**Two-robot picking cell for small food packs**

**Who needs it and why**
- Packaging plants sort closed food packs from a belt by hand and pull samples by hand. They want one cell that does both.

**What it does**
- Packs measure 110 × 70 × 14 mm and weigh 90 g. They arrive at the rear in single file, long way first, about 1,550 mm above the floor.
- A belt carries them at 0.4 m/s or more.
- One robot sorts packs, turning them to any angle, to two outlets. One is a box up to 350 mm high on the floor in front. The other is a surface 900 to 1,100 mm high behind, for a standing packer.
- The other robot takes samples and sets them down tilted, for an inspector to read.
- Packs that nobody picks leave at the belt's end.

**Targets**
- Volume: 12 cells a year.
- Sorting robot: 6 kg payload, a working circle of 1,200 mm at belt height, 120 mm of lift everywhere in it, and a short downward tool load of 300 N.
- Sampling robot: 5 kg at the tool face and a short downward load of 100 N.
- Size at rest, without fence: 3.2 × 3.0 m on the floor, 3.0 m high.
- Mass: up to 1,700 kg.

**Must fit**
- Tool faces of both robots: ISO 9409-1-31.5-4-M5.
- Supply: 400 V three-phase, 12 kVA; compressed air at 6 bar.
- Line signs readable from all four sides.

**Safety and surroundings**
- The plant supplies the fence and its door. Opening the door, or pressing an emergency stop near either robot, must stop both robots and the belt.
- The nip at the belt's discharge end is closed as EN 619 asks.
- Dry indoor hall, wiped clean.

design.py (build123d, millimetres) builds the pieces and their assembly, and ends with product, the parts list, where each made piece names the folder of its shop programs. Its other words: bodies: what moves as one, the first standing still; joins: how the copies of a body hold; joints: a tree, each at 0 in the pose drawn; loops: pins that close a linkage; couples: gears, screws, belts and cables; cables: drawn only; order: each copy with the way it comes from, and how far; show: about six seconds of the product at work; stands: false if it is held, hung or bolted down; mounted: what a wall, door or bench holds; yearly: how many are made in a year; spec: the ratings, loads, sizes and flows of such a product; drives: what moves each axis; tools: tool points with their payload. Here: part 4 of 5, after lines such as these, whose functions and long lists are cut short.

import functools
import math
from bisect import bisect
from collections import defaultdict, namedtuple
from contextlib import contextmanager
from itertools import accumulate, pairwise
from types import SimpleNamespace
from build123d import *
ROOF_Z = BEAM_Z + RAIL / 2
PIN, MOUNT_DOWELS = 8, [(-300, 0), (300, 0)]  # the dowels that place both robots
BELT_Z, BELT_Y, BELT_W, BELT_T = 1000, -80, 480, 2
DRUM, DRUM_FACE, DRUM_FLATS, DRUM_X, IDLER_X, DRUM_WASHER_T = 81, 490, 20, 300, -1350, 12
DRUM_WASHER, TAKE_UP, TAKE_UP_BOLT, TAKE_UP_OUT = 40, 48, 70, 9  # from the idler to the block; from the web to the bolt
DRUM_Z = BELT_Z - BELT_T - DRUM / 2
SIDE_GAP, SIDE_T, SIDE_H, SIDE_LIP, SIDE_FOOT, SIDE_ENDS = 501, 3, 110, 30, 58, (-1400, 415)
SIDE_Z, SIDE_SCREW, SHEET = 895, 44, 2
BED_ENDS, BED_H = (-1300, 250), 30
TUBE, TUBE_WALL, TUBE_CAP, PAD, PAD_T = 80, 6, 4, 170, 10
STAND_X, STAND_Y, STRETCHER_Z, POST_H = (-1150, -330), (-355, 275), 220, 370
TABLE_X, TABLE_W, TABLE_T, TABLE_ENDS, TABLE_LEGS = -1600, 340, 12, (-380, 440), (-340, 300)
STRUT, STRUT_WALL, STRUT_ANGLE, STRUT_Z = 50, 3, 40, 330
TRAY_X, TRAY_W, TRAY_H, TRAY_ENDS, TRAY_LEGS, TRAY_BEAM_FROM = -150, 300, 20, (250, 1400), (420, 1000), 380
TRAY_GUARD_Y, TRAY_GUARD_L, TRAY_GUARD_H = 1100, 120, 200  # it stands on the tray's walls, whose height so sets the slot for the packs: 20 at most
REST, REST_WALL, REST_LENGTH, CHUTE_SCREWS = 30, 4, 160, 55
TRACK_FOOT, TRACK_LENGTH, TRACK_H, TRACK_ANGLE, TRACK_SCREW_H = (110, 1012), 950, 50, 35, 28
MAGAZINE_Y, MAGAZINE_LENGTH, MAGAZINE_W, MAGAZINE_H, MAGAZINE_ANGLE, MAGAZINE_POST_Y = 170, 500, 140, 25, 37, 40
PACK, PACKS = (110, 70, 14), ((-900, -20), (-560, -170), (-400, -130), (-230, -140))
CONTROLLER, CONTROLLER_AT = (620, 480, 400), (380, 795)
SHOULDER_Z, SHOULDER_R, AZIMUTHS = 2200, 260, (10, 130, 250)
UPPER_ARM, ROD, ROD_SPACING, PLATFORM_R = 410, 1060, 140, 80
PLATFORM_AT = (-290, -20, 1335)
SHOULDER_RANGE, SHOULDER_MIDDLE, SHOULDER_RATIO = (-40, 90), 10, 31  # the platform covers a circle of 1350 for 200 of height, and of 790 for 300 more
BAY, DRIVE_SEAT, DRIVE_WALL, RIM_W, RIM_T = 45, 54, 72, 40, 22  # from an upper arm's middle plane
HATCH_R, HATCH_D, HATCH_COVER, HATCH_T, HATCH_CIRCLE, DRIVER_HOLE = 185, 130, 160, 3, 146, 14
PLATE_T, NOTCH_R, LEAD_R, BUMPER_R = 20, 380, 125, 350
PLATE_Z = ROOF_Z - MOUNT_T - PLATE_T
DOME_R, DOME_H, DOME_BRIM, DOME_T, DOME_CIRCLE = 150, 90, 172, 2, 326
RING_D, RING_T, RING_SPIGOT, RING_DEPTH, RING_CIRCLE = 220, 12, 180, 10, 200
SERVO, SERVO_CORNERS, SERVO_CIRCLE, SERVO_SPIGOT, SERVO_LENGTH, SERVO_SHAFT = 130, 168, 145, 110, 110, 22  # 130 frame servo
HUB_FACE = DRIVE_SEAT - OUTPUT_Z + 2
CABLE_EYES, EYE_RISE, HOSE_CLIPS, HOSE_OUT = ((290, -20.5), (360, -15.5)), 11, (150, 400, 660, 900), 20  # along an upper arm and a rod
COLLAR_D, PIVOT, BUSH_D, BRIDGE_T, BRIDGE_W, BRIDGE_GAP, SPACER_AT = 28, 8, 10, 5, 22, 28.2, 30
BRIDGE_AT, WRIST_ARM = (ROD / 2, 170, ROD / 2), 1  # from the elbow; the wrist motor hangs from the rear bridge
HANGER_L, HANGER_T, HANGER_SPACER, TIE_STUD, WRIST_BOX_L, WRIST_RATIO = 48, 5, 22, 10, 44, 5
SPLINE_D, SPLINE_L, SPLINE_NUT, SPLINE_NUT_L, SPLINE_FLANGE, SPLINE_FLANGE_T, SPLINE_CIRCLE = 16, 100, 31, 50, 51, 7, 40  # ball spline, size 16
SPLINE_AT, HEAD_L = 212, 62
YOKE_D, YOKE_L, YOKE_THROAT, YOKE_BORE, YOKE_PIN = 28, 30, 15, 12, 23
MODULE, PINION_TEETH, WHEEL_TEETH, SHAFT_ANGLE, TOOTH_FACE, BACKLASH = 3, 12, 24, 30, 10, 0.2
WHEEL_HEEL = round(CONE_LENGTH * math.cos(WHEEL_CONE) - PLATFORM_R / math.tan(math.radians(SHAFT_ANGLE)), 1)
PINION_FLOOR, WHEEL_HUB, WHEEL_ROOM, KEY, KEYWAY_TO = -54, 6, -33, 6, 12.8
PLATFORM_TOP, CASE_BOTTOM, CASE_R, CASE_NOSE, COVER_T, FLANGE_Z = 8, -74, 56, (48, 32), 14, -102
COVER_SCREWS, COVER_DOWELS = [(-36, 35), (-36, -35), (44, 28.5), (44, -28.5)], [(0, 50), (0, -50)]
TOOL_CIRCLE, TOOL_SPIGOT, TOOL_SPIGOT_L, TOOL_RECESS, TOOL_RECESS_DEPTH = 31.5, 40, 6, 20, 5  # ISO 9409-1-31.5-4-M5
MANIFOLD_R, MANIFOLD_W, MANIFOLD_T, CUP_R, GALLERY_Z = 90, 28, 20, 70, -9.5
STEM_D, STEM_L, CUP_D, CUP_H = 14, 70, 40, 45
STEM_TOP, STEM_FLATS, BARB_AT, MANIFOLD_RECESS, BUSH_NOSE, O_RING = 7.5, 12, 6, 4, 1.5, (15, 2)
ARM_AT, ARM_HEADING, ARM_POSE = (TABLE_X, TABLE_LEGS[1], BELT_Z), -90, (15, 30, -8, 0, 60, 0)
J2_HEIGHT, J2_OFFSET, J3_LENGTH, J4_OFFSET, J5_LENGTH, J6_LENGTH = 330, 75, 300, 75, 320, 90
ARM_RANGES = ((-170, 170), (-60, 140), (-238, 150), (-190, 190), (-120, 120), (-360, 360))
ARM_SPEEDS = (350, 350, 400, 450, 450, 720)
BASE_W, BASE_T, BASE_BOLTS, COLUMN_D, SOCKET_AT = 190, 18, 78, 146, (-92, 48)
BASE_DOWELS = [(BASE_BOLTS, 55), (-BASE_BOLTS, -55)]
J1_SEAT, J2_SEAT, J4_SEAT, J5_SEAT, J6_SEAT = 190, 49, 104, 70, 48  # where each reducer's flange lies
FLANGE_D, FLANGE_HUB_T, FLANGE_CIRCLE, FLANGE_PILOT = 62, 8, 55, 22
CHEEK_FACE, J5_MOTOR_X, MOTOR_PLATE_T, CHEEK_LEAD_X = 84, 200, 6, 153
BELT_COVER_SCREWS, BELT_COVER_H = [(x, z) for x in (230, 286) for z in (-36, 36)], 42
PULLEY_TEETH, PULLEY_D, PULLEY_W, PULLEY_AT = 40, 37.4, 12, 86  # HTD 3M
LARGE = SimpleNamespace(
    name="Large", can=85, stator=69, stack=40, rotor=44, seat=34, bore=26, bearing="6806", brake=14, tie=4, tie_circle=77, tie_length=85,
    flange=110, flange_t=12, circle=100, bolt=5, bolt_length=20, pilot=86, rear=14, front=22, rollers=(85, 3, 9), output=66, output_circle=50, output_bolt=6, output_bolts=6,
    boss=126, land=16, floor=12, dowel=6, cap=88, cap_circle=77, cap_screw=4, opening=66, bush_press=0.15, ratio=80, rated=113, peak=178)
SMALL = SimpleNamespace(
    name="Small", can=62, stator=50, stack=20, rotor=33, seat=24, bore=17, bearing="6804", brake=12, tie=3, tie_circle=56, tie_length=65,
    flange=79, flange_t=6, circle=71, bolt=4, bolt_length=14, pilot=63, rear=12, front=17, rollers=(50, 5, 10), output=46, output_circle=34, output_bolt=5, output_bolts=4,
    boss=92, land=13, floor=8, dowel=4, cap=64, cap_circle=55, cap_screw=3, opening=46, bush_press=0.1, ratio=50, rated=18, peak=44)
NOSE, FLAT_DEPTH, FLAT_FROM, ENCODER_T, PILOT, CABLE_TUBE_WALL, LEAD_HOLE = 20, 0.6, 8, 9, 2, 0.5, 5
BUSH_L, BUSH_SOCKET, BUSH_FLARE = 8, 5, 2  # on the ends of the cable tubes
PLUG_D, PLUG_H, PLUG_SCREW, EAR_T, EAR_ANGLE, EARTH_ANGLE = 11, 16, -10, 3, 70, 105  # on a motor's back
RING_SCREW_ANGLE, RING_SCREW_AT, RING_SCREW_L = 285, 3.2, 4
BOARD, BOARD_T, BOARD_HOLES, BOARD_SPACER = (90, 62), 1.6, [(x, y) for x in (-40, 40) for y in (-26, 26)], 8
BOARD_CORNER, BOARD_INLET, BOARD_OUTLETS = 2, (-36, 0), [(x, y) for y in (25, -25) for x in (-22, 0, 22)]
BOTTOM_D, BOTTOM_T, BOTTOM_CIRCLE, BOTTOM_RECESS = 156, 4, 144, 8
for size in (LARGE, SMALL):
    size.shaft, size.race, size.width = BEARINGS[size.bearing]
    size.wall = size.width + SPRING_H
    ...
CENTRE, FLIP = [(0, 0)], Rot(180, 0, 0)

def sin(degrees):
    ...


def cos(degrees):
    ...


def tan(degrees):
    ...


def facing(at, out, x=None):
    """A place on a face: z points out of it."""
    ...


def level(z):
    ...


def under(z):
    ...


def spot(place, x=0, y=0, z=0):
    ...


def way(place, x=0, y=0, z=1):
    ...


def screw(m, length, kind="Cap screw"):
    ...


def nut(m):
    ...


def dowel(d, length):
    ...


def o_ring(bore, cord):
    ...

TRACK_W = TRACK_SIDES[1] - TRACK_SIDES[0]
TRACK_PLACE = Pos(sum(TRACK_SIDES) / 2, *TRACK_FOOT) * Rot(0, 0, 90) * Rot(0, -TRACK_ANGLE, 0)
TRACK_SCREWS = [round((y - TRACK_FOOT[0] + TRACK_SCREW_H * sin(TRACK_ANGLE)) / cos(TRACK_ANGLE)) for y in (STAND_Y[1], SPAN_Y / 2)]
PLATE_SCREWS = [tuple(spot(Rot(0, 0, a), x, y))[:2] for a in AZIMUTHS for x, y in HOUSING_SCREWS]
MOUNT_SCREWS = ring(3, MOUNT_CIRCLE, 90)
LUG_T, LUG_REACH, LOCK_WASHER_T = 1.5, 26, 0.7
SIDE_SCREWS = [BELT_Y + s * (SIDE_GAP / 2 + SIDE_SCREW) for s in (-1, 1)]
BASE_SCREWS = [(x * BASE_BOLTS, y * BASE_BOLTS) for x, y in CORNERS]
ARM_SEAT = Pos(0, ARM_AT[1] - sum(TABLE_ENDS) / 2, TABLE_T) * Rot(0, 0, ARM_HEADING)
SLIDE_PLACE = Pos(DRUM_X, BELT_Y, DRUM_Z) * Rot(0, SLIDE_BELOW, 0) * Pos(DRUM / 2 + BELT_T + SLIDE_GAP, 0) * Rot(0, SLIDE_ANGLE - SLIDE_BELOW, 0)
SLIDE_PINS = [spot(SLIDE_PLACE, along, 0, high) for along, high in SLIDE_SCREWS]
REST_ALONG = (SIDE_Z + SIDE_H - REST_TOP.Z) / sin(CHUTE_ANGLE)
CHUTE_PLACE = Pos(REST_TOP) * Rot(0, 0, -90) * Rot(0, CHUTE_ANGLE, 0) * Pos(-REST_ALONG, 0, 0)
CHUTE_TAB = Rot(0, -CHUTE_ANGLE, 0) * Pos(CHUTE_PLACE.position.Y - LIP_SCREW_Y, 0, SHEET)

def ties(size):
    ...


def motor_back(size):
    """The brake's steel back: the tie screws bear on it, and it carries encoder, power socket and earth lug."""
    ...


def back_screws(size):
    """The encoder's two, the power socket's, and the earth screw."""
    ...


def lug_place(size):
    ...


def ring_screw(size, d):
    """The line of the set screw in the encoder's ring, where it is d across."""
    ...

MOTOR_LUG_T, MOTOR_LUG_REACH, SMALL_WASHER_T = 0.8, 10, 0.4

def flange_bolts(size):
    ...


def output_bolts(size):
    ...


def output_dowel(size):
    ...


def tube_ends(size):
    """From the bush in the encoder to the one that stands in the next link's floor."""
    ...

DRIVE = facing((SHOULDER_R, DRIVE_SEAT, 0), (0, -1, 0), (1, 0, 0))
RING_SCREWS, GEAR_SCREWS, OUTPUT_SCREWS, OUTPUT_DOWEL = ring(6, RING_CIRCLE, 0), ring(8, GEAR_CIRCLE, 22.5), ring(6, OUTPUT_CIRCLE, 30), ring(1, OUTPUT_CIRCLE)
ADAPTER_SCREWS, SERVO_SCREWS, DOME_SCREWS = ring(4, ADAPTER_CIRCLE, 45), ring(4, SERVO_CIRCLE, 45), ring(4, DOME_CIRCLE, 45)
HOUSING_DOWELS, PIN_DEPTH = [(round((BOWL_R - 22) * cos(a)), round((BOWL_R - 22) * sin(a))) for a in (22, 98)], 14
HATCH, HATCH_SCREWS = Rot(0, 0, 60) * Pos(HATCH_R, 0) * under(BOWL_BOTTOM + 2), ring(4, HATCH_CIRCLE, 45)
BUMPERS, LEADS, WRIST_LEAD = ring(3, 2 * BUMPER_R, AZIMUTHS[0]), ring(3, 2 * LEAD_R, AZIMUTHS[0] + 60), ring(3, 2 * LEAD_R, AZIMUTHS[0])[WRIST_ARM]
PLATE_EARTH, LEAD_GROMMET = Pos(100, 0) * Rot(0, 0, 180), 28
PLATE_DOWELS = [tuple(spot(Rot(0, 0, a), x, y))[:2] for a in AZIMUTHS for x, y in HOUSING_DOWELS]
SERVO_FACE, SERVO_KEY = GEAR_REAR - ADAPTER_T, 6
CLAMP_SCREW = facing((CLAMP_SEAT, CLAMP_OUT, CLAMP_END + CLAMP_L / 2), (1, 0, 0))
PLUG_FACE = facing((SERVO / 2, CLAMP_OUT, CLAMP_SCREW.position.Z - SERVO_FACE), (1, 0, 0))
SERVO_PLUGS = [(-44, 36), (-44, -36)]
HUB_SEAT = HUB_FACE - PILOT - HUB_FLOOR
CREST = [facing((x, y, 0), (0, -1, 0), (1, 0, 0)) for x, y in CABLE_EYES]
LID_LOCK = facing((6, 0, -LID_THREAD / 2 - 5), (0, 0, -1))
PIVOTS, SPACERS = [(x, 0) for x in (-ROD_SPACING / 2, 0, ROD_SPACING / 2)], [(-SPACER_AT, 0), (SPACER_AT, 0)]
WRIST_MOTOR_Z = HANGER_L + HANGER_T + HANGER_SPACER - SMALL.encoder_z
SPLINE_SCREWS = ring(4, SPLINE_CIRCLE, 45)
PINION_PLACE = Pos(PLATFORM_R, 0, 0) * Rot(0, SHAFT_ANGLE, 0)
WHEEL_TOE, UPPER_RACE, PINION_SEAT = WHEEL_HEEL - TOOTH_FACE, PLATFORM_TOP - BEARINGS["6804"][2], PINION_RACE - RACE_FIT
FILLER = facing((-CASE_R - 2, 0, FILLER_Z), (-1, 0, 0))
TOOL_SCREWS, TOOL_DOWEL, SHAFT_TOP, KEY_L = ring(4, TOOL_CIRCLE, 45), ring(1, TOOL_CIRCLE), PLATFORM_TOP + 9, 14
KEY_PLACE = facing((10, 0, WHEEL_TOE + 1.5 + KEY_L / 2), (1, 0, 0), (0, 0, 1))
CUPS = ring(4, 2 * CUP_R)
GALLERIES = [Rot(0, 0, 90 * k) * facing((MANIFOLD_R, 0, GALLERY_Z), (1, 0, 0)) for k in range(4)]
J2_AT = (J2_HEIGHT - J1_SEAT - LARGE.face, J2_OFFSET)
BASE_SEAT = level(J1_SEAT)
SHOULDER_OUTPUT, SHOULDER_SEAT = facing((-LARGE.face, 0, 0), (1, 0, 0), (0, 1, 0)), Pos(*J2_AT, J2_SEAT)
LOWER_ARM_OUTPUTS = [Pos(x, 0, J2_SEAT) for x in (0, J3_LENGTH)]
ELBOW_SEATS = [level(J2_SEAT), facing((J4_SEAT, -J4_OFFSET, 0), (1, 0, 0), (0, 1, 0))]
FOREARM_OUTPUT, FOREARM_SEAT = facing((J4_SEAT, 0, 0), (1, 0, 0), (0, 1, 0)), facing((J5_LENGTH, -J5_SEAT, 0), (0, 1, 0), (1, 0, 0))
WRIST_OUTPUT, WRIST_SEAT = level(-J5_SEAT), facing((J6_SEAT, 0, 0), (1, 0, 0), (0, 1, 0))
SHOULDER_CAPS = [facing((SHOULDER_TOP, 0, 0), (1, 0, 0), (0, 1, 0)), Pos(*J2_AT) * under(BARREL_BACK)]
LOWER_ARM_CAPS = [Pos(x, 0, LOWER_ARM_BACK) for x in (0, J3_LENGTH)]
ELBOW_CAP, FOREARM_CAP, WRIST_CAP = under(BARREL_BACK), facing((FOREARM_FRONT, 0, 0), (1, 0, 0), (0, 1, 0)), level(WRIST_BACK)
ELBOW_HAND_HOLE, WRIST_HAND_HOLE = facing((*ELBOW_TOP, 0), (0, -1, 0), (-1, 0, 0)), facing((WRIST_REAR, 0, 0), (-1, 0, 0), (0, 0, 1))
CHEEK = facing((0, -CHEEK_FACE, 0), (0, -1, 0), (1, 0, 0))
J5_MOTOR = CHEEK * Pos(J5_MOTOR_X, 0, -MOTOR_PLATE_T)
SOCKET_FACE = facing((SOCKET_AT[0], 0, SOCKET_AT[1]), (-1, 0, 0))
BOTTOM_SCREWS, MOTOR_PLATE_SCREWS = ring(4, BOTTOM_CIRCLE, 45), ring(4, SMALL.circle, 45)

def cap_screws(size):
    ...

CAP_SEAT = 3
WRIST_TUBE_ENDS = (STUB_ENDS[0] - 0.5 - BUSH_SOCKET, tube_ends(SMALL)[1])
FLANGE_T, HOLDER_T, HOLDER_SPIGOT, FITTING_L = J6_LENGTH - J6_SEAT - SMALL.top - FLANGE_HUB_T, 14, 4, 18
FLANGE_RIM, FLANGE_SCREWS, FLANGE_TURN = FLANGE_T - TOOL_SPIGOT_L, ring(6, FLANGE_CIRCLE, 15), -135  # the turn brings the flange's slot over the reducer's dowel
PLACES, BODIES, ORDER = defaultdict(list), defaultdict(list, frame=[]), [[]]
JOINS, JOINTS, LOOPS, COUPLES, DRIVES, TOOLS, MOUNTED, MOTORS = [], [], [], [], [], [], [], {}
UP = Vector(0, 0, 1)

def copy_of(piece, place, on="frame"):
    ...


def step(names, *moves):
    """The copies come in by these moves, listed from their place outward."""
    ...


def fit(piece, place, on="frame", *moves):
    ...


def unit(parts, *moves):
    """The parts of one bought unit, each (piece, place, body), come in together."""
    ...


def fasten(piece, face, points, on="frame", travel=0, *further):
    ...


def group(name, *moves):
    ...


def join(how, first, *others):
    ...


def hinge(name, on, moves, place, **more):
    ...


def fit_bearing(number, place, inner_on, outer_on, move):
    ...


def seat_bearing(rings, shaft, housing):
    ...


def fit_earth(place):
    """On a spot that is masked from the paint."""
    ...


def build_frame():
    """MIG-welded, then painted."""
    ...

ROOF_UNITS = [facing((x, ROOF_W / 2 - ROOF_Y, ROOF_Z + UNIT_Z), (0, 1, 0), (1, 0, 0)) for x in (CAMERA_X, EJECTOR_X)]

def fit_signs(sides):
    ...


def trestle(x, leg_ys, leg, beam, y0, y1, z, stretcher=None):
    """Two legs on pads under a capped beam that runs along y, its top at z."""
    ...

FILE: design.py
def build_conveyor():
    stands = [trestle(x, STAND_Y, "Stand leg", "Cross tube", STAND_Y[0] - TUBE / 2, STAND_Y[1] + TUBE / 2, SIDE_Z, "Cross stretcher") for x in STAND_X]
    join("weld", fit("Long stretcher", facing((STAND_X[0] + TUBE / 2, STAND_Y[0], STRETCHER_Z), (1, 0, 0), (0, 0, -1)), "frame", Vector(0, -100, 0)), *(legs[0] for legs, _ in stands))
    join("weld", fit("Post", Pos(STAND_X[0], STAND_Y[1], SIDE_Z), "frame", UP * 50), stands[0][1], fit("Tube cap", Pos(STAND_X[0], STAND_Y[1], SIDE_Z + POST_H), "frame", UP * 20))
    legs, beam = trestle(TABLE_X, TABLE_LEGS, "Table leg", "Table beam", TABLE_ENDS[0] + TUBE_CAP, TABLE_ENDS[1] - TUBE_CAP, BELT_Z - TABLE_T)
    join("weld", fit("Table strut", Pos(TABLE_X, TABLE_LEGS[0] + TUBE / 2, STRUT_Z) * Rot(STRUT_ANGLE - 90, 0, 0) * Rot(0, 0, 90), "frame", Vector(-100, 0, 0)), *legs)
    table = fit("Table top", Pos(TABLE_X, sum(TABLE_ENDS) / 2, BELT_Z - TABLE_T), "frame", UP * 100)
    post = fit("Magazine post", Pos(TABLE_X, MAGAZINE_POST_Y, BELT_Z) * Rot(0, 0, -90), "frame", UP * 100)
    join("weld", table, beam, post)  # to the beam with 309L filler
    join("press", table, *fasten(dowel(PIN, 20), PLACES["Table top"][0] * ARM_SEAT * level(-TABLE_T), BASE_DOWELS))
    join("weld", fit("Magazine", Pos(TABLE_X, MAGAZINE_Y, BELT_Z) * Rot(0, 0, -90) * Rot(0, -MAGAZINE_ANGLE, 0), "frame", UP * 100), post)
    trestle(TRAY_X, TRAY_LEGS, "Table leg", "Tray beam", TRAY_BEAM_FROM, TRAY_ENDS[1] - TUBE_CAP, BELT_Z - TABLE_T)
    tray = Pos(TRAY_X, TRAY_ENDS[0], BELT_Z - TABLE_T) * Rot(0, 0, 90)
    with group("tray", UP * 100):
        guard = facing((TRAY_X, TRAY_GUARD_Y, BELT_Z - TABLE_T + TRAY_H), (0, -1, 0), (0, 0, 1))
        join("weld", fit("Tray", tray), fit("Tray guard", guard, "frame", UP * 100))
    fasten(screw(6, 12, "Button screw"), tray * level(SHEET), [(y - TRAY_ENDS[0], 0) for y in (TRAY_LEGS[0], TRAY_ENDS[1] - 100)])
    with group("conveyor", UP * 40, Vector(2600, 0, 0)):
        bed = fit("Bed", Pos(BED_ENDS[0], BELT_Y, BELT_Z - BELT_T - 0.5) * FLIP)
        blocks = [facing((IDLER_X + TAKE_UP, BELT_Y + s * (SIDE_GAP / 2 + SIDE_T + TAKE_UP_OUT), DRUM_Z), (1, 0, 0), (0, 0, 1)) for s in (-1, 1)]
        for side, s, block in zip(("Front side", "Rear side"), (-1, 1), blocks):  # TIG
            aside = Vector(0, 100 * s, 0)
            join("weld", fit(side, Pos(0, BELT_Y + s * SIDE_GAP / 2, SIDE_Z), "frame", aside), bed, fit("Take up block", block, "frame", aside))
        drums = []
        for x, out, shell, shaft, name in ((DRUM_X, 1, "Drum shell", "Drum stator", "drum"), (IDLER_X, -1, "Idler shell", "Idler shaft", "idler")):
            axle = facing((x, BELT_Y, DRUM_Z), (0, 1, 0), (1, 0, 0))
            drums.append(unit([(shell, axle, name), (shaft, axle, "frame")], Vector(160 * out, 0, 0)))
            hinge(name, "frame", name, axle)
            for end in (axle * level(SIDE_GAP / 2 + SIDE_T), axle * under(-SIDE_GAP / 2 - SIDE_T)):
                fit("Drum washer", end, "frame", way(end) * 50)
                fasten("Drum gland" if name == "drum" and way(end).Y > 0 else screw(10, 30), end * level(DRUM_WASHER_T), CENTRE)
        belt = copy_of("Conveyor belt", facing((IDLER_X, BELT_Y, DRUM_Z), (0, 1, 0), (1, 0, 0)))
        ORDER[-1].append({"put": [belt], "in_place": "wound"})  # led round the drums and hot-spliced there
        for block in blocks:  # each bolt pushes its end of the idler out, which tensions and tracks the belt
            with group(f"take-up {len(PLACES[screw(8, TAKE_UP_BOLT, 'Bolt')])}", way(block) * TAKE_UP):
                fit(screw(8, TAKE_UP_BOLT, "Bolt"), block * level(DRUM_WASHER / 2 - TAKE_UP + TAKE_UP_BOLT))
                fit(nut(8), block * level(DRUM_WASHER_T), "frame", way(block) * -TAKE_UP_BOLT)
    COUPLES.append({"follows": "idler", "drive": "drum", "between": [drums[1][0], drums[0][0]], "belt": belt})
    DRIVES.append({"joint": "drum", "by": drums[0][::-1], "rated": 18, "peak": 36, "speed": 700, "brake": False})
    fasten(screw(6, 12), level(SIDE_Z + SIDE_T), [(x, y) for x in STAND_X for y in SIDE_SCREWS])
    fit("End slide", SLIDE_PLACE, "frame", way(SLIDE_PLACE, 200, 0, 0))
    for s in (-1, 1):
        wall = facing((0, BELT_Y + s * SIDE_GAP / 2, 0), (0, s, 0), (1, 0, 0))
        fasten(screw(8, 16), wall * level(SIDE_T), [(pin.X, -s * pin.Z) for pin in SLIDE_PINS])
        fasten(nut(8), wall * under(-SHEET), [(pin.X, s * pin.Z) for pin in SLIDE_PINS], travel=20)
    fit("Chute", CHUTE_PLACE, "frame", UP * 100)
    tab, pair = CHUTE_PLACE * CHUTE_TAB, [(0, -CHUTE_SCREWS), (0, CHUTE_SCREWS)]
    fasten(screw(6, 12, "Button screw"), tab, pair)
    fasten(nut(6), tab * under(-SHEET - SIDE_T), pair, "frame", 70, Vector(400, 0, 0))
    fasten(screw(4, 10, "Button screw"), CHUTE_PLACE * Pos(REST_ALONG, 0, SHEET), pair)
    fit("Feed track", TRACK_PLACE, "frame", way(TRACK_PLACE, 0, 0, 200))
    for s, wall in zip(TRACK_SCREWS, (1, -1)):
        fasten(screw(6, 12, "Button screw"), TRACK_PLACE * facing((s, wall * (TRACK_W / 2 - SHEET), TRACK_SCREW_H), (0, -wall, 0)), CENTRE)
    for x, y in PACKS:
        join("rests", fit("Pack", Pos(x, y, BELT_Z), "frame", UP * 50), belt)
    MOUNTED.append(fit("Controller", Pos(*CONTROLLER_AT), "frame", Vector(0, 600, 0)))  # it stands on the floor by its weight


def fit_board(place, on, move):
    spacers = step([copy_of("Board spacer", place * Pos(x, y), on) for x, y in BOARD_HOLES], move)
    fit("Junction board", place * level(BOARD_SPACER), on, move)
    fasten(screw(3, 14), place * level(BOARD_SPACER + BOARD_T), BOARD_HOLES, on)
    return spacers


def build_motor(size, place, on, turning):
    """Can, glued stator, rotor on its shaft in a fixed and a floating bearing, end shield, brake and encoder, from the front back."""
    back, name = way(place) * -85, size.name
    can = fit(f"{name} can", place, on)
    stator = fit(f"{name} stator", place, on, back)
    front = fit_bearing(size.bearing, place * level(-size.wall), turning, on, back)
    with group(f"{turning} shaft", back * 1.5):
        shaft = fit(f"{name} shaft", place, turning)
        rotor = fit(f"{name} rotor", place, turning, back)
    seat_bearing(front, shaft, can)
    shield = fit(f"{name} shield", place, on, back)
    rear = fit_bearing(size.bearing, place * level(size.can_end - size.width), turning, on, back)
    fit(f"{name} wave washer", place, on, back)
    join("press", fit(f"{name} lead sleeve", place * Pos(-size.lead_r, 0), on, back), shield)
    unit([(f"{name} brake", place, on), (f"{name} brake disc", place, turning)], back)
    unit([(f"{name} encoder", place, on), (f"{name} encoder ring", place, turning)], back)
    fasten(screw(2, RING_SCREW_L, "Plug"), place * ring_screw(size, size.shaft + 2 * RING_SCREW_L), CENTRE, turning, 20)
    face = place * motor_back(size)
    fit("Power socket", face * Pos(-size.plug_r, 0), on, back)
    fasten(screw(3, 8), face * level(EAR_T), back_screws(size)[:3], on)
    fit("Motor lug", place * lug_place(size), on, back)  # the faces between brake, shield and can are left bare, so that it earths them all
    fasten("Small lock washer", face * level(MOTOR_LUG_T), back_screws(size)[3:], on)
    fasten(screw(3, 6), face * level(MOTOR_LUG_T + SMALL_WASHER_T), back_screws(size)[3:], on)
    join("glue", stator, can)
    join("glue", rotor, shaft)
    join("press", shaft, rear[0])
    MOTORS[turning.split()[0]] = size, place, on
    return stator, rotor, shaft


def tie_up(size, place, on):
    fasten(screw(size.tie, size.tie_length), place * motor_back(size), ties(size), on)


def shoulder_angle(azimuth, platform=PLATFORM_AT):
    """The upper arm's angle below level that puts the platform there."""
    x, y, z = spot(Rot(0, 0, -azimuth), *platform) + (PLATFORM_R - SHOULDER_R, 0, -SHOULDER_Z)
    reach = math.hypot(x, z)
    return math.degrees(math.atan2(-z, x) - math.acos((UPPER_ARM ** 2 + reach ** 2 + y ** 2 - ROD ** 2) / (2 * UPPER_ARM * reach)))


SECTORS = [level(SHOULDER_Z) * Rot(0, 0, a) for a in AZIMUTHS]
UPPER_ARMS = [sector * Pos(SHOULDER_R, 0, 0) * Rot(0, shoulder_angle(a), 0) * Rot(-90, 0, 0) for sector, a in zip(SECTORS, AZIMUTHS)]
PLATFORM = Pos(*PLATFORM_AT) * Rot(0, 0, AZIMUTHS[WRIST_ARM])
ELBOWS, WRISTS = [spot(arm, UPPER_ARM) for arm in UPPER_ARMS], [spot(Pos(*PLATFORM_AT) * Rot(0, 0, a), PLATFORM_R) for a in AZIMUTHS]
ALONG, ACROSS = [(b - a).normalized() for a, b in zip(ELBOWS, WRISTS)], [way(arm) for arm in UPPER_ARMS]
NORMALS = [d.cross(t).normalized() for d, t in zip(ALONG, ACROSS)]
BRIDGES = [facing(e + d * s, n, t) for e, d, t, n, s in zip(ELBOWS, ALONG, ACROSS, NORMALS, BRIDGE_AT)]
WRIST_DRIVE = facing(BRIDGES[WRIST_ARM].position, ALONG[WRIST_ARM], NORMALS[WRIST_ARM].cross(ALONG[WRIST_ARM]))


def build_shoulder(k):
    drive, arm, axis, link = SECTORS[k] * DRIVE, UPPER_ARMS[k], f"A{k + 1}", f"upper arm {k + 1}"
    out, motor, turning = way(drive), drive * level(SERVO_FACE), f"A{k + 1} rotor"
    fit("Drive housing", SECTORS[k])
    with group(f"{axis} drive", out * 300):
        mount = fit("Mounting ring", drive)
        box = unit([("Gearbox", drive, "frame"), ("Gearbox output", arm * under(DRIVE_SEAT), link), ("Gearbox input", drive, turning)], out * -60)
        fasten(screw(5, 20), drive * under(-RING_DEPTH - 8), GEAR_SCREWS)
        join("press", fit("Shoulder seal", drive, "frame", out * 30), mount)
        fit("Motor adapter", motor, "frame", out * -50)
        fasten(screw(6, 30), motor * under(13), ADAPTER_SCREWS)
        servo = unit([("Servo", motor, "frame"), ("Servo rotor", motor, turning)], out * -70)
        fasten(screw(8, 30), motor * under(-12), SERVO_SCREWS)
        fasten(screw(6, 20), drive * CLAMP_SCREW, CENTRE, turning, 90)  # to 14 N m
        join("clamp", box[2], servo[1])
        fasten(screw(16, 12, "Plug"), motor * PLUG_FACE * level(1), CENTRE)
    fasten(screw(8, 25), drive * level(RING_T), RING_SCREWS)
    with group(link, out * 80):  # the pin is pressed in on the bench, and slides into the gearbox's flange
        join("press", fit("Upper arm", arm, link), *fasten("Diamond pin", arm * level(HUB_FACE - PILOT), OUTPUT_DOWEL, link))
    fasten(screw(6, 25), arm * under(HUB_SEAT), OUTPUT_SCREWS, link, 70)
    for place in CREST if k in (0, WRIST_ARM) else ():
        fasten("Cable eye", arm * place, CENTRE, link)
    others = {f"A{j + 1}": round(SHOULDER_MIDDLE - shoulder_angle(a), 1) for j, a in enumerate(AZIMUTHS) if j != k}  # else the platform would leave its workspace
    hinge(axis, "frame", link, Pos(drive.position) * Rot(*arm.orientation), range=[round(limit - shoulder_angle(AZIMUTHS[k]), 1) for limit in SHOULDER_RANGE], after=others)
    hinge(turning, "frame", turning, drive * FLIP)
    COUPLES.append({"follows": turning, "drive": axis, "ratio": SHOULDER_RATIO, "between": [box[2], box[1]], "unit": True})
    DRIVES.append({"joint": axis, "by": servo, "rated": 140, "peak": 300, "speed": 580, "brake": True})


def build_rod(k, side):
    """A carbon tube with its collar and two ends, glued in a jig that holds them by their pivots and bores; each end is closed round its ball stud."""
    name, along, out = f"rod {k + 1}{'a' if side > 0 else 'b'}", ALONG[k], ACROSS[k] * side
    top, bottom = (p + out * ROD_SPACING / 2 for p in (ELBOWS[k], WRISTS[k]))
    cup = (out - along * out.dot(along)).normalized()
    tube = fit("Rod", facing(top, along, cup), name)
    join("glue", tube, fit("Collar", facing(top + along * BRIDGE_AT[k], NORMALS[k], along), name, along * -(BRIDGE_AT[k] + 20)))
    for centre, shank, holder in ((top, along, f"upper arm {k + 1}"), (bottom, -along, "platform")):
        join("glue", tube, fit("Rod end", facing(centre, shank, cup), name, shank * -50))
        fit("Ball liner", facing(centre, cup, shank), name, cup * 30)
        fit("Ball stud", facing(centre, out, NORMALS[k]), holder, cup * 70)
        ORDER[-1][-1]["turn"] = {"at": centre, "axis": out.cross(cup).normalized(), "angle": out.get_angle(cup)}
        fit("Ball lid", facing(centre, cup, shank), name, cup * 30)
        fasten(screw(3, 5, "Plug"), facing(centre, shank, cup) * LID_LOCK, CENTRE, name)
    if name == "rod 1a":
        join("snap", tube, *step([copy_of("Hose clip", facing(top + along * s, along, cup), name) for s in HOSE_CLIPS], cup * -30))
    JOINTS.append({"name": f"elbow {name[4:]}", "type": "ball", "on": f"upper arm {k + 1}", "moves": name, "at": top, "axis": along})
    if name == "rod 1a":
        JOINTS.append({"name": "platform ball", "type": "ball", "on": name, "moves": "platform", "at": bottom, "axis": along})
    else:
        LOOPS.append({"type": "ball", "between": [name, "platform"], "at": bottom, "axis": along})


def build_platform():
    pinion, lean = PLATFORM * PINION_PLACE, way(PLATFORM * PINION_PLACE)
    cover = PLATFORM * level(CASE_BOTTOM - COVER_T)
    case = fit("Platform", PLATFORM, "platform")
    race = lambda place: unit([("Pinion inner ring", place, "pinion"), ("Pinion outer ring", place, "platform")], lean * 90)
    with group("pinion", lean * -130):  # its lower bearing is pressed on at the bench, and the case is warmed to 80 C to take it
        gear = fit("Bevel pinion", pinion, "pinion")
        seat_bearing(race(pinion * level(PINION_FLOOR)), gear, case)
    seat_bearing(race(pinion * under(-YOKE_L)), gear, case)
    lower, upper = pinion * Rot(0, 0, 90) * FLIP, facing(pinion.position, -ALONG[WRIST_ARM], NORMALS[WRIST_ARM])
    cross = facing(pinion.position, ACROSS[WRIST_ARM].cross(NORMALS[WRIST_ARM]), ACROSS[WRIST_ARM])
    unit([("Yoke", lower, "pinion"), ("Cross", cross, "cross"), ("Yoke", upper, "drive shaft")], lean * 80)
    # Both of the joint's cross pins are set with a C-frame pin press, whose anvil bears on the yoke's far side, so that no bearing carries the force
    join("press", fit(dowel(4, 28), pinion * facing((-YOKE_D / 2, 0, -YOKE_PIN), (1, 0, 0)), "pinion", way(pinion, 60, 0, 0)), gear)
    wheel = fit("Bevel wheel", PLATFORM * level(WHEEL_HEEL), "tool", way(PLATFORM, -6.5, 0, 0), UP * -70)
    with group("tool shaft", UP * -120):
        lid, rings = fit("Gear cover", cover, "platform"), fit_bearing("6805", cover, "tool", "platform", UP * -30)
        with group("pinned shaft", UP * -130):
            shaft = fit("Tool shaft", PLATFORM, "tool")
            join("press", shaft, *fasten(dowel(5, 8), PLATFORM * under(FLANGE_Z + 5), TOOL_DOWEL, "tool"))
        seat_bearing(rings, shaft, lid)
        join("press", fit("Case seal", cover, "platform", UP * 130), lid)
        join("press", fit("Key", PLATFORM * KEY_PLACE, "tool", way(PLATFORM, 20, 0, 0)), shaft)
    for pin in fasten(dowel(4, 20), cover * under(20), COVER_DOWELS, "platform"):
        join("press", pin, case)
    fasten(screw(4, 20), cover * under(4), COVER_SCREWS, "platform")
    fasten(screw(6, 6, "Plug"), PLATFORM * FILLER * level(-1), CENTRE, "platform")
    fit("Wheel sleeve", PLATFORM, "tool", UP * 70)
    seat_bearing(fit_bearing("6804", PLATFORM * level(UPPER_RACE), "tool", "platform", UP * 40), shaft, case)
    fit("Lock nut", PLATFORM * level(PLATFORM_TOP), "tool", UP * 30)
    top = PLATFORM * level(SHAFT_TOP)
    unit([("Union spindle", top, "tool"), ("Union body", top, "platform")], UP * 30)
    hinge("tool flange", "platform", "tool", PLATFORM)
    hinge("pinion", "platform", "pinion", pinion)
    hinge("cross", "pinion", "cross", facing(pinion.position, ACROSS[WRIST_ARM]))
    LOOPS.extend({"between": ["cross", "drive shaft"], "at": pinion.position + NORMALS[WRIST_ARM] * s, "axis": NORMALS[WRIST_ARM]} for s in (-12, 12))
    COUPLES.append({"follows": "tool flange", "drive": "pinion", "ratio": -PINION_TEETH / WHEEL_TEETH, "between": [wheel, gear]})
    return upper


def build_wrist_drive(upper):
    along, aside = ALONG[WRIST_ARM], NORMALS[WRIST_ARM] * 150
    with group("drive shaft", along * -25, aside):
        tube = fit("Drive tube", WRIST_DRIVE * level(SPLINE_AT + HEAD_L), "drive shaft")
        foot = fit("Shaft foot", upper * Rot(0, 0, 90), "drive shaft", along * 60)
        join("glue", tube, foot, fit("Shaft head", WRIST_DRIVE * level(SPLINE_AT), "drive shaft", along * -60))
        spline = unit([("Spline shaft", WRIST_DRIVE, "drive shaft"), ("Spline nut", WRIST_DRIVE, "drive shaft")], along * -70)[0]  # the nut slides by the rods' errors of length only
        fasten(screw(4, 14), WRIST_DRIVE * under(SPLINE_AT - SPLINE_FLANGE_T), SPLINE_SCREWS, "drive shaft")
    pin = upper * facing((0, -YOKE_D / 2, YOKE_PIN), (0, 1, 0))
    join("press", fit(dowel(4, 28), pin, "drive shaft", way(pin) * 32), foot)
    motor = WRIST_DRIVE * level(WRIST_MOTOR_Z)
    with group("wrist motor", along * -25, aside):
        stator, rotor, shaft = build_motor(SMALL, motor, "wrist motor", "A4 rotor")
        box = unit([("Wrist gearbox", motor, "wrist motor"), ("Wrist sun", motor, "A4 rotor"), ("Wrist carrier", motor, "drive shaft")], along * 40)
        back = motor * motor_back(SMALL)
        fasten(screw(SMALL.tie, SMALL.tie_length + TIE_STUD, "Stud"), back * level(TIE_STUD), ties(SMALL), "wrist motor")
        fasten("Motor spacer", back, ties(SMALL), "wrist motor")  # they are the nuts of the studs
        hanger = fit("Motor hanger", WRIST_DRIVE, "wrist motor", along * -30)
        fasten(screw(SMALL.tie, 12), back * level(HANGER_SPACER + HANGER_T), ties(SMALL), "wrist motor")
        join("press", fit(dowel(PIVOT, 40), BRIDGES[WRIST_ARM] * level(-20), "wrist motor", NORMALS[WRIST_ARM] * 50), hanger)
    join("glue", box[1], shaft)
    join("press", box[2], spline)
    hinge("wrist motor", f"bridge {WRIST_ARM + 1}", "wrist motor", BRIDGES[WRIST_ARM])
    hinge("A4", "wrist motor", "drive shaft", WRIST_DRIVE, range=[-720, 720], after={"A1": 0, "A2": 0, "A3": 0})  # two turns of the shaft give one of the tool flange
    hinge("A4 rotor", "wrist motor", "A4 rotor", motor)
    COUPLES.append({"follows": "A4 rotor", "drive": "A4", "ratio": WRIST_RATIO, "between": box[1:], "unit": True})
    DRIVES.append({"joint": "A4", "by": [stator, rotor], "rated": 2.3, "peak": 7.5, "speed": 7200, "brake": True})


def build_bridge(k):
    name = f"bridge {k + 1}"
    for face in (BRIDGES[k] * level(BRIDGE_GAP / 2), BRIDGES[k] * under(-BRIDGE_GAP / 2)):
        with group(f"{name} plate {len(PLACES['Bridge plate'])}", way(face) * 45, ACROSS[k] * 600):
            strap = fit("Bridge plate", face, name)
            join("press", strap, *fasten("Bridge bush", face, PIVOTS if k == WRIST_ARM else PIVOTS[::2], name))
            if len(PLACES["Bridge plate"]) % 2:
                step([copy_of("Bridge spacer", BRIDGES[k] * Pos(x, y), name) for x, y in SPACERS], way(face) * -40)
                fasten(screw(4, 12, "Button screw"), face * level(BRIDGE_T), SPACERS, name)
    fasten(screw(4, 12, "Button screw"), face * level(BRIDGE_T), SPACERS, name, 25, ACROSS[k] * 600)
    hinge(name, f"rod {k + 1}a", name, BRIDGES[k] * Pos(ROD_SPACING / 2, 0))
    LOOPS.extend({"between": [name, f"rod {k + 1}b"], "at": spot(BRIDGES[k], -ROD_SPACING / 2, 0, s * (BRIDGE_GAP + BRIDGE_T) / 2), "axis": NORMALS[k]} for s in (-1, 1))


def fit_cup(place, on, shared):
    out = way(place) * 30
    with group(f"cup {len(PLACES['Cup']) + 1}", -out):
        stem = fit("Stem", place, on)
        if shared:
            fit("Restrictor", place * level(STEM_TOP), on, out)
        join("snap", stem, fit("Cup", place * level(-STEM_L), on, -out))


def build_delta():
    deck, dome = level(PLATE_Z + PLATE_T), level(PLATE_Z + PLATE_T + DOME_H + DOME_T)
    with group("delta", UP * -560, Vector(0, 2200, 0)):
        base = fit("Base plate", level(PLATE_Z))
        join("snap", base, *fasten("Plate grommet", deck, [*LEADS, WRIST_LEAD]))
        join("press", base, *fasten(dowel(PIN, 30), deck * level(-PIN_DEPTH), MOUNT_DOWELS))
        join("press", base, *fasten(dowel(PIN, 30), deck * level(-30), PLATE_DOWELS))  # flush on top; each housing has a hole and a slot for them
        fit_earth(deck * PLATE_EARTH)
        fasten("Bumper", under(PLATE_Z), [(x, -y) for x, y in BUMPERS])
        for k in range(3):
            with group(f"shoulder {k + 1}", UP * -450):
                build_shoulder(k)
        fasten(screw(10, 40), deck, PLATE_SCREWS)
        fit_board(deck, "frame", UP * 30)
        for sector in SECTORS:  # once the servos are plugged in
            fit("Hatch cover", sector * HATCH, "frame", UP * -30)
            fasten(screw(5, 12, "Button screw"), sector * HATCH * level(HATCH_T), HATCH_SCREWS)
        with group("top cover", UP * 60):
            fit("Top cover", deck)
            fit("Receptacle", dome, "frame", UP * 30)
            fit("Receptacle nut", dome * under(-DOME_T), "frame", UP * -30)
        fasten(screw(5, 12), deck * level(DOME_T), DOME_SCREWS)
        for k, side in ((k, side) for k in range(3) for side in (1, -1)):
            with group(f"rod {k + 1} {side}", ACROSS[k] * side * 16, NORMALS[k] * 100):
                build_rod(k, side)
            if (k, side) == (0, 1):
                with group("platform", ACROSS[0] * -30):
                    yoke = build_platform()
        build_wrist_drive(yoke)
        for k in range(3):
            build_bridge(k)
    fasten(screw(16, 40), level(ROOF_Z), MOUNT_SCREWS)
    flange = PLATFORM * level(FLANGE_Z)
    with group("pilot bush", UP * -20):
        fit("Pilot bush", flange, "tool")
        for z, side in ((TOOL_RECESS_DEPTH, 1), (-MANIFOLD_RECESS, -1)):
            fit(o_ring(*O_RING), flange * level(z - side * BUSH_NOSE / 2), "tool", UP * side * 10)
    with group("manifold", UP * -40):
        fit("Manifold", flange, "tool")
        for end in GALLERIES:
            fasten(screw(10, 8, "Plug"), flange * end * level(0.5), CENTRE, "tool")
    fasten(screw(5, 25), flange * under(-MANIFOLD_T), TOOL_SCREWS, "tool")
    for x, y in CUPS:
        fit_cup(flange * Pos(x, y, -MANIFOLD_T), "tool", shared=True)
    TOOLS.append({"on": "Manifold-1", "at": spot(flange, 0, 0, -MANIFOLD_T - STEM_L - CUP_H), "payload_kg": 6})


ARM_BASE = Pos(*ARM_AT) * Rot(0, 0, ARM_HEADING)
SHOULDER = ARM_BASE * Rot(0, 0, ARM_POSE[0]) * facing((0, 0, J1_SEAT + LARGE.face), (0, 1, 0), (0, 0, 1))
LOWER_ARM = SHOULDER * Pos(*J2_AT) * Rot(0, 0, ARM_POSE[1])
ELBOW = LOWER_ARM * Pos(J3_LENGTH, 0) * Rot(0, 0, 90 + ARM_POSE[2])
FOREARM = ELBOW * Pos(0, -J4_OFFSET) * Rot(90 + ARM_POSE[3], 0, 0)
WRIST = FOREARM * Pos(J5_LENGTH, 0) * Rot(-90, 0, 0) * Rot(0, 0, ARM_POSE[4])
FLANGE = WRIST * WRIST_SEAT * Rot(0, 0, ARM_POSE[5])
LINKS = ["frame", "shoulder", "lower arm", "elbow", "forearm", "wrist", "flange"]


def fit_bush(size, tube, mouth, on):
    join("press", tube, fit(f"{size.name} bush", mouth * level(-BUSH_SOCKET), on, way(mouth) * 20))

def fit_drive(k, size, seat, output, housed_in, driven, clock=0):
    """Joint k's reducer, with its motor behind it unless a belt drives it, slides into its seat and is screwed down. clock turns the motor's plugs toward a hand hole."""
    name, axis, turning = size.name, f"J{k}", f"J{k} rotor" if k != 5 else "J5 input"
    out, motor, ends = way(seat), seat * Rot(0, 0, clock) * level(-size.rear), WRIST_TUBE_ENDS if k == 5 else tube_ends(size)
    with group(f"{axis} drive", out * 160):
        if k != 5:
            stator, rotor, shaft = build_motor(size, motor, housed_in, turning)
            DRIVES.append({"joint": axis, "by": [stator, rotor], "rated": size.rated, "peak": size.peak, "speed": ARM_SPEEDS[k - 1], "brake": True})
        else:
            shaft = fit("Input shaft", seat, turning)
        reducer = unit([(f"{name} reducer", seat, housed_in), (f"{name} reducer output", output, driven), (f"{name} wave generator", motor * level(size.rear), turning)], out * 50)
        if k != 5:
            tie_up(size, motor, housed_in)
        join("glue", reducer[2], shaft)
        tube = fit("Wrist tube" if k == 5 else f"{name} tube", seat, driven, out * 150)
        join("glue", reducer[1], tube)
        for mouth in [seat * under(ends[0])] * (k != 5) + [seat * level(ends[1])] * (k != 6):  # J5's pulley goes on first; in J6's tube the hose ends
            fit_bush(size, tube, mouth, driven)
        join("press", reducer[0], fit(f"{name} lip seal", seat, housed_in, out * 30))
        join("press", reducer[1], *fasten(dowel(size.dowel, 18 if k == 6 else 12), output * level(size.top - 6), output_dowel(size), driven))
    fasten(screw(size.bolt, size.bolt_length), seat * level(size.flange_t), flange_bolts(size), housed_in, 40)
    hinge(axis, LINKS[k - 1], LINKS[k], seat, range=[limit - ARM_POSE[k - 1] for limit in ARM_RANGES[k - 1]])
    hinge(turning, housed_in, turning, seat)
    COUPLES.append({"follows": turning, "drive": axis, "ratio": size.ratio * (1 if k == 3 else -1), "between": [reducer[2], reducer[1]], "unit": True})
    return shaft


def bolt_on(size, output, on, travel):
    fasten(screw(size.output_bolt, size.floor + 8), output * level(size.top + size.floor), output_bolts(size), on, travel)


def fit_cap(size, place, on):
    fit(f"{size.name} cap", place, on, way(place) * 30)
    fasten(screw(size.cap_screw, 10 if size is LARGE else 8, "Button screw"), place * level(CAP_SEAT), cap_screws(size), on)


def build_arm():
    with group("arm base", UP * 300):
        fit("Arm base", ARM_BASE)
        fit_drive(1, LARGE, ARM_BASE * BASE_SEAT, SHOULDER * SHOULDER_OUTPUT, "frame", "shoulder")
        fit("Receptacle", ARM_BASE * SOCKET_FACE, "frame", way(ARM_BASE * SOCKET_FACE) * 30)
        bottom = ARM_BASE * level(BOTTOM_RECESS - BOTTOM_T)
        with group("bottom plate", UP * -60):
            fit("Bottom plate", bottom)
            fit_board(bottom * level(BOTTOM_T), "frame", UP * 30)
        fasten(screw(4, 10, "Button screw"), bottom * FLIP, BOTTOM_SCREWS)
    fasten(screw(10, 30), ARM_BASE * level(BASE_T - 1), BASE_SCREWS)
    fit("Shoulder", SHOULDER, "shoulder", UP * 60)
    bolt_on(LARGE, SHOULDER * SHOULDER_OUTPUT, "shoulder", 200)
    outputs, aside = [LOWER_ARM * place for place in LOWER_ARM_OUTPUTS], way(LOWER_ARM)
    fit_drive(2, LARGE, SHOULDER * SHOULDER_SEAT, outputs[0], "shoulder", "lower arm")
    fit("Lower arm", LOWER_ARM, "lower arm", aside * 60)
    bolt_on(LARGE, outputs[0], "lower arm", 80)
    with group("elbow", aside * -60):
        fit("Elbow", ELBOW, "elbow")
        fit_drive(3, LARGE, ELBOW * ELBOW_SEATS[0], outputs[1], "elbow", "lower arm")
        fit_drive(4, SMALL, ELBOW * ELBOW_SEATS[1], FOREARM * FOREARM_OUTPUT, "elbow", "forearm", 90)
    bolt_on(LARGE, outputs[1], "lower arm", 80)
    fit("Forearm", FOREARM, "forearm", way(FOREARM, 60, 0, 0))
    bolt_on(SMALL, FOREARM * FOREARM_OUTPUT, "forearm", 140)
    seat, motor, cheek = FOREARM * FOREARM_SEAT, FOREARM * J5_MOTOR * Rot(0, 0, 90), FOREARM * CHEEK
    stub = fit_drive(5, SMALL, seat, WRIST * WRIST_OUTPUT, "forearm", "wrist")
    with group("J5 motor", way(motor) * 110):
        stator, rotor, shaft = build_motor(SMALL, motor, "forearm", "J5 rotor")
        fit("Motor plate", motor, "forearm", way(motor) * 40)
        tie_up(SMALL, motor, "forearm")
    fasten(screw(4, 14), motor * level(MOTOR_PLATE_T), MOTOR_PLATE_SCREWS, "forearm")
    fit_cap(SMALL, FOREARM * FOREARM_CAP, "forearm")  # once the motor is plugged in
    pulleys = [fit("Pulley", cheek * Pos(x, 0, PULLEY_AT - CHEEK_FACE) * turn, on, way(cheek) * 30)
               for x, on, turn in ((J5_MOTOR_X, "J5 rotor", Rot(0, 0, 90) * under(PULLEY_W)), (J5_LENGTH, "J5 input", level(0)))]  # one flange on each side of the belt
    for pulley, spindle in zip(pulleys, (shaft, stub)):
        join("glue", pulley, spindle)
    fit_bush(SMALL, "Wrist tube-1", seat * under(WRIST_TUBE_ENDS[0]), "wrist")
    belt = copy_of("Wrist belt", cheek * Pos(J5_MOTOR_X, 0, PULLEY_AT - CHEEK_FACE + PULLEY_W / 2), "forearm")
    ORDER[-1].append({"put": [belt], "in_place": "wound"})  # hooked behind the one flange and slid onto the other pulley
    hinge("J5 rotor", "forearm", "J5 rotor", motor * FLIP)
    COUPLES.append({"follows": "J5 rotor", "drive": "J5 input", "between": pulleys, "belt": belt})
    DRIVES.append({"joint": "J5", "by": [stator, rotor], "rated": SMALL.rated, "peak": SMALL.peak, "speed": ARM_SPEEDS[4], "brake": True})
    fit("Belt cover", cheek, "forearm", way(cheek) * 50)
    fasten(screw(4, 12), cheek * level(4), BELT_COVER_SCREWS, "forearm", 50)
    fit("Wrist", WRIST, "wrist", way(WRIST) * 60)
    bolt_on(SMALL, WRIST * WRIST_OUTPUT, "wrist", 120)
    fit_drive(6, SMALL, WRIST * WRIST_SEAT, FLANGE, "wrist", "flange")
    hub, out = FLANGE * level(SMALL.top), way(FLANGE) * 30
    fit("Flange hub", hub, "flange", out)
    fasten(screw(5, 12), hub * level(FLANGE_HUB_T - 5.5), output_bolts(SMALL), "flange")
    back = hub * level(FLANGE_HUB_T) * Rot(0, 0, FLANGE_TURN)
    flange, face = fit("Tool flange", back, "flange", out), back * level(FLANGE_T)
    fasten(screw(3, 12), back * level(FLANGE_RIM - 2), FLANGE_SCREWS, "flange")
    join("press", flange, *fasten(dowel(5, 8), face * level(-5), TOOL_DOWEL, "flange"))
    with group("cup holder", out):
        fit("Cup holder", face, "flange")
        fit("Hose fitting", face * under(-HOLDER_SPIGOT), "flange", -out)
    fasten(screw(5, 20), face * level(HOLDER_T), TOOL_SCREWS, "flange")
    fit_cup(face * under(HOLDER_T), "flange", shared=False)
    for size, link, on, places in ((LARGE, SHOULDER, "shoulder", SHOULDER_CAPS), (LARGE, LOWER_ARM, "lower arm", LOWER_ARM_CAPS), (LARGE, ELBOW, "elbow", [ELBOW_CAP]),
                                   (SMALL, ELBOW, "elbow", [ELBOW_HAND_HOLE]), (SMALL, WRIST, "wrist", [WRIST_CAP, WRIST_HAND_HOLE])):
        for place in places:
            fit_cap(size, link * place, on)
    TOOLS.append({"on": flange, "at": face.position, "payload_kg": 5})


SIGN_FACES = build_frame()
build_delta()
build_conveyor()
build_arm()
fit_signs(SIGN_FACES)


# ======== Cables and hoses ========
# Rails, all from the controller (mains 400 V 3~ 20 A > main switch in the operator station > controller):
#   200 V servo, 30 A peak each to A1-A3 and 9 A each to A4 and J1-J6; 400 V 1 A from the inverter to the drum motor;
#   24 V 10 A to the brakes, the camera, the ejector, the stations and the guard switch; 5 V 1 A from each junction board, of which its encoders take 0.1 A each.
# A1-A4: amplifiers 1-4 > delta trunk > receptacle > one power lead each; brake and encoder > junction board 1 > one signal lead each. A4's run along upper arm 2.
# J1-J6: amplifiers 5-10 > arm trunk > receptacle > one power lead each; brake and encoder > junction board 2 > one signal lead each. All but J1's run through the hollow shafts.
#   Every axis has its own outlet, fuse, brake release line and encoder pair. The leads are drawn in with crimped contacts, and their plugs are clipped on afterwards.
#   Power lead of A4 and J1-J6: 4 x 0.5 mm2 in FEP, 4.5 mm, for 4.2 A at most in steady work. Signal lead: 3 pairs of 0.14 mm2 under a screen, 4 mm.
#   The leads fill 33% of the large tubes and 39% of the small. They lie loose in a greased sleeve, tied once in each link, so that a joint's twist spreads over 300 mm or more.
# Drum motor and its encoder: inverter > drum cable. Camera: vision input > camera cable. Ejector's valves and vacuum switch: I/O > ejector cable.
# Stop chain: safety relay > both stations' emergency stops, and the guard switch by a cable inside the front leg. Any of them opens both contactors,
#   which feed the ten amplifiers and the drum's inverter, takes their torque off, drops the brakes and vents the air.
#   The guard switch's coded actuator comes with the door of the user's fence. Until both are fitted the cell runs in set-up mode only:
#   the key puts the pendant's enabling switch in the guard switch's place, and holds every axis and the belt to 250 mm/s.
# Earth: the controller's bar > frame screw; delta trunk > base plate screw; arm trunk > receptacle's shell > arm base; each power lead's fourth core > its motor's lug.
# Air: 6 bar > service unit > ejector > hose > rotary union > tool shaft > manifold > restrictors > cups; the controller's ejector > arm trunk > hose > fifth cup.
# Fixed runs are tied to the frame every 300; ties, sleeve, pendant and the plugs at boards and cabinet are not drawn
CABLES, BLACK, EARTH, ORANGE, GREEN, AIR = [], "black rubber", "#9db52c rubber", "#d9701a rubber", "#2f8f46 rubber", "#2d7fc9 plastic"
WORLD, POWER_LEAD, SIGNAL_LEAD, HOSE, INLET_LEAD = Location(), 4.5, 4, 4, 7
MOTOR_LEADS = ((-1, POWER_LEAD, ORANGE), (1, SIGNAL_LEAD, GREEN))  # each with the side of the motor on which its plug stands
LANES = {"J2": [(1.5, 1), (-1.5, 1)], "J3": [(-1.5, -1), (1.5, -1)], "J4": [(1, 0), (-1, 0)], "J5": [(0.5, 1), (-0.5, 1)], "J6": [(0.5, -1), (-0.5, -1)]}  # rows of 4, 3 and 4 round the hose
ARM_OUTLETS = dict(zip(("J4", "J2", "J5", "J6", "J3", "J1"), BOARD_OUTLETS))


def via(on, place, *points):
    return [(on, spot(place, *p)) for p in points]


def headings(corners):
    return [(b - a).normalized() for (_, a), (_, b) in pairwise(corners)]


def cable(d, finish, corners, bend=3.3):
    """Straight runs between the corners (body, point), which are rounded to so many diameters."""
    ways = headings(corners)
    stops = [[*corners[0], ways[0]]]
    for (on, p), u, v in zip(corners[1:], ways, ways[1:]):
        back = bend * d * tan(u.get_angle(v) / 2)
        stops += [[on, p - u * back, u], [on, p + v * back, v]] if back > 0.5 else [[on, p, u]]
    CABLES.append({"d": d, "finish": finish, "through": [*stops, [*corners[-1], ways[-1]]]})


def lane(corners, x, y):
    """The corners of a cable that runs beside the given ones."""
    ways = headings(corners)
    aside, out = way(facing((0, 0, 0), ways[0]), x, y, 0), []
    for (on, p), u, v in zip(corners, ways[:1] + ways, ways + ways[-1:]):
        mitre = aside - u * (aside.dot(u + v) / u.dot(u + v))
        out.append((on, p + mitre))
        aside = mitre - v * mitre.dot(v)
    return out


def into_plug(axis, side, corners):
    """The corners, and then that motor's angled plug, which faces the last of them."""
    size, motor, on = MOTORS[axis]
    centre = spot(motor * motor_back(size), side * size.plug_r, 0, PLUG_H - 4)
    return [*corners, (on, centre + (corners[-1][1] - centre).normalized() * (PLUG_D / 2 - 1))]


def at_back(axis, *points):
    size, motor, on = MOTORS[axis]
    return via(on, motor * motor_back(size), *points)


def on_board(place, at, rise):
    return via("frame", place, (*at, BOARD_SPACER + BOARD_T), (*at, rise))


def wire_motors():
    """The winding's tail and the earth's to the power socket, the brake's to the encoder's socket."""
    for axis, (size, motor, on) in MOTORS.items():
        cable(3, BLACK, via(on, motor, (-size.lead_r, 0, size.stator_z - size.stack), (-size.lead_r, 0, size.encoder_z)))
        cable(1.3, EARTH, [*via(on, motor * lug_place(size), (MOTOR_LUG_REACH, 0, 1.6), (MOTOR_LUG_REACH + 4, 0, 1.6)), *at_back(axis, (2 - size.plug_r, 4.5, 4))])
        cable(1.6, BLACK, at_back(axis, (size.plug_r - 1, -12, 0), (size.plug_r - 1, -12, 8), (size.plug_r, -PLUG_D / 2, 8)))


BESIDE_HANGER, OVER_ELBOW = 44, [(260, CABLE_EYES[0][1] - EYE_RISE - 2, 0), (385, CABLE_EYES[1][1] - EYE_RISE + 2, 0), (UPPER_ARM + 15, -58, 0)]  # through both eyes, then a loop


def wire_delta():
    deck, back = level(PLATE_Z + PLATE_T), DOME_H + DOME_T - 11
    inlet = lambda a, z: via("frame", deck * Rot(0, 0, a), (9, 0, back), (9, 0, z))
    cable(4, EARTH, [*inlet(0, 50), *via("frame", deck * PLATE_EARTH, (LUG_REACH + 20, 0, 50), (LUG_REACH + 20, 0, 4), (LUG_REACH, 0, 4))])
    cable(INLET_LEAD, GREEN, [*via("frame", deck, (0, 0, back), (0, 0, 66)), *on_board(deck, BOARD_INLET, 30)[::-1]])
    for sector, azimuth, outlet in zip(SECTORS, AZIMUTHS, (2, 3, 5)):
        hole, servo = deck * Rot(0, 0, azimuth + 60) * Pos(LEAD_R, 0), sector * DRIVE * level(SERVO_FACE - SERVO_LENGTH - 18)
        starts = (inlet(azimuth + 60, 50), 50, 5), (on_board(deck, BOARD_OUTLETS[outlet], 32), 32, -6)
        for d, finish, (start, z, x), (u, v) in zip((8, 6), (ORANGE, GREEN), starts, SERVO_PLUGS):
            cable(d, finish, [*start, *via("frame", hole, (x, 0, z), (x, 0, v - 110 - 40 * (v < 0))), *via("frame", servo, (u - 90, v, -45), (u, v, -45), (u, v, 0))])
    link, arm, hole = f"upper arm {WRIST_ARM + 1}", UPPER_ARMS[WRIST_ARM], deck * Pos(*WRIST_LEAD)
    side = way(WRIST_DRIVE, 1, 0, 0).dot(ACROSS[WRIST_ARM])
    run = [*via("frame", hole, (0, 0, -10), (0, 0, -70)), *via("frame", SECTORS[WRIST_ARM], (SHOULDER_R - 100, -34, 0)),
           *via(link, arm, (0, 0, -34), (190, 0, -29), (225, -35, -24), *OVER_ELBOW, (UPPER_ARM + 70, -10, 10 * side)),
           *at_back("A4", (0, BESIDE_HANGER, HANGER_L + 90), (0, BESIDE_HANGER, PLUG_H - 4))]
    for (end, d, finish), start, z in zip(MOTOR_LEADS, (inlet(AZIMUTHS[WRIST_ARM], 50), on_board(deck, BOARD_OUTLETS[0], 32)), (50, 32)):
        own = lane(run, end * POWER_LEAD / 2, 0)
        cable(d, finish, into_plug("A4", end, [*start, ("frame", own[0][1] + UP * (z + 10)), *own[1:], *at_back("A4", (3 * end, BESIDE_HANGER / 2, PLUG_H - 4))]))
    clips = PLACES["Hose clip"]
    cable(8, "#303234 plastic", [*via("frame", ROOF_UNITS[1], (0, 69, 30), (0, 440, 30)), *via("upper arm 1", UPPER_ARMS[0], (240, 90, -110), (215, -40, -75), (215, -37, 0), *OVER_ELBOW[1:], (UPPER_ARM + 80, -10, 20)),
                                 *via("rod 1a", clips[0], (-HOSE_OUT, 0, -70)), *via("rod 1a", clips[-1], (-HOSE_OUT, 0, 30)), *via("platform", PLATFORM, (0, 0, SHAFT_TOP + 130), (0, 0, SHAFT_TOP + 30))])


def wire_arm():
    back, rim, over = J2_SEAT - LARGE.rear + LARGE.encoder_z, LARGE.can / 2 + 8, -CHEEK_FACE - BELT_COVER_H + 10
    turn2, turn3, behind = (J2_AT[0] - 0.6 * rim, J2_AT[1] - 0.8 * rim), (-rim * sin(25), -rim * cos(25)), back - 28
    start, high, board = SOCKET_AT[0] + 11, SOCKET_AT[1], ARM_BASE * level(BOTTOM_RECESS)
    runs = [[*via("frame", ARM_BASE, (start, 0, high), (0, 0, high), (0, 0, 100)), *via("shoulder", SHOULDER, (20, 0, 0), (48, 0, 0), (*turn2, 0))],
            [*via("shoulder", SHOULDER, (*turn2, behind), (*J2_AT, behind)), *via("lower arm", LOWER_ARM, (0, 0, 109), (J3_LENGTH, 0, 109))],
            via("elbow", ELBOW, (0, 0, behind), (*turn3, behind), (*turn3, -32), (turn3[0], -J4_OFFSET, 0)),
            via("elbow", ELBOW, (25, -J4_OFFSET, 0)) + via("forearm", FOREARM, (130, 0, 0)),
            via("forearm", FOREARM, (CHEEK_LEAD_X, 0, 0), (CHEEK_LEAD_X, over, 0), (J5_LENGTH, over, 0))]
    forks = [via("shoulder", SHOULDER, (*turn2, back - PLUG_H + 4)), via("elbow", ELBOW, (0, 0, behind - 3)), via("elbow", ELBOW, (6, -J4_OFFSET, 0)),
             via("forearm", FOREARM, (168, 0, 0)), via("wrist", WRIST, (0, 0, -35.5))]  # where each pair of leads leaves the bundle
    tails = {"J3": [(LARGE.plug_r + 4, 0, 33)], "J6": [(27, 25, -14), (30, 20, PLUG_H - 4)]}
    cable(HOSE, AIR, [*sum(runs, []), *via("wrist", WRIST, (0, 0, -36.5), (4, 25, -25), (-10, 34, -10), (-46, 31, 8), (-46, 0, 0), (0, 0, 0)),
                      *via("flange", FLANGE, (0, 0, J6_LENGTH - J6_SEAT - HOLDER_SPIGOT - 6))], 3.1)
    cable(INLET_LEAD, GREEN, [*via("frame", ARM_BASE, (start, -11.5, high), (-66, -11.5, high)), *on_board(board, (BOARD_INLET[0], -10), high - 4 - BOTTOM_RECESS)[::-1]], 3.1)
    cable(POWER_LEAD, ORANGE, into_plug("J1", -1, via("frame", ARM_BASE, (start, 11, high), (-52, 14, high), (-52, 14, 80))), 3.1)
    cable(SIGNAL_LEAD, GREEN, into_plug("J1", 1, [*on_board(board, ARM_OUTLETS["J1"], 35), *via("frame", ARM_BASE, (42, -24, 78))]), 3.1)
    for k, (axis, places) in enumerate(LANES.items()):
        for (side, d, finish), (x, y) in zip(MOTOR_LEADS, places):
            x, y = x * POWER_LEAD, y * POWER_LEAD * cos(30)
            own = lane(sum(runs[:k + 1], []) + forks[k], x, y)
            if side > 0:
                own[:2] = [*on_board(board, ARM_OUTLETS[axis], 32), *via("frame", ARM_BASE, (x, y, 74))]
            cable(d, finish, into_plug(axis, side, own + at_back(axis, *((side * u, v, w) for u, v, w in tails.get(axis, ())))), 3.1)
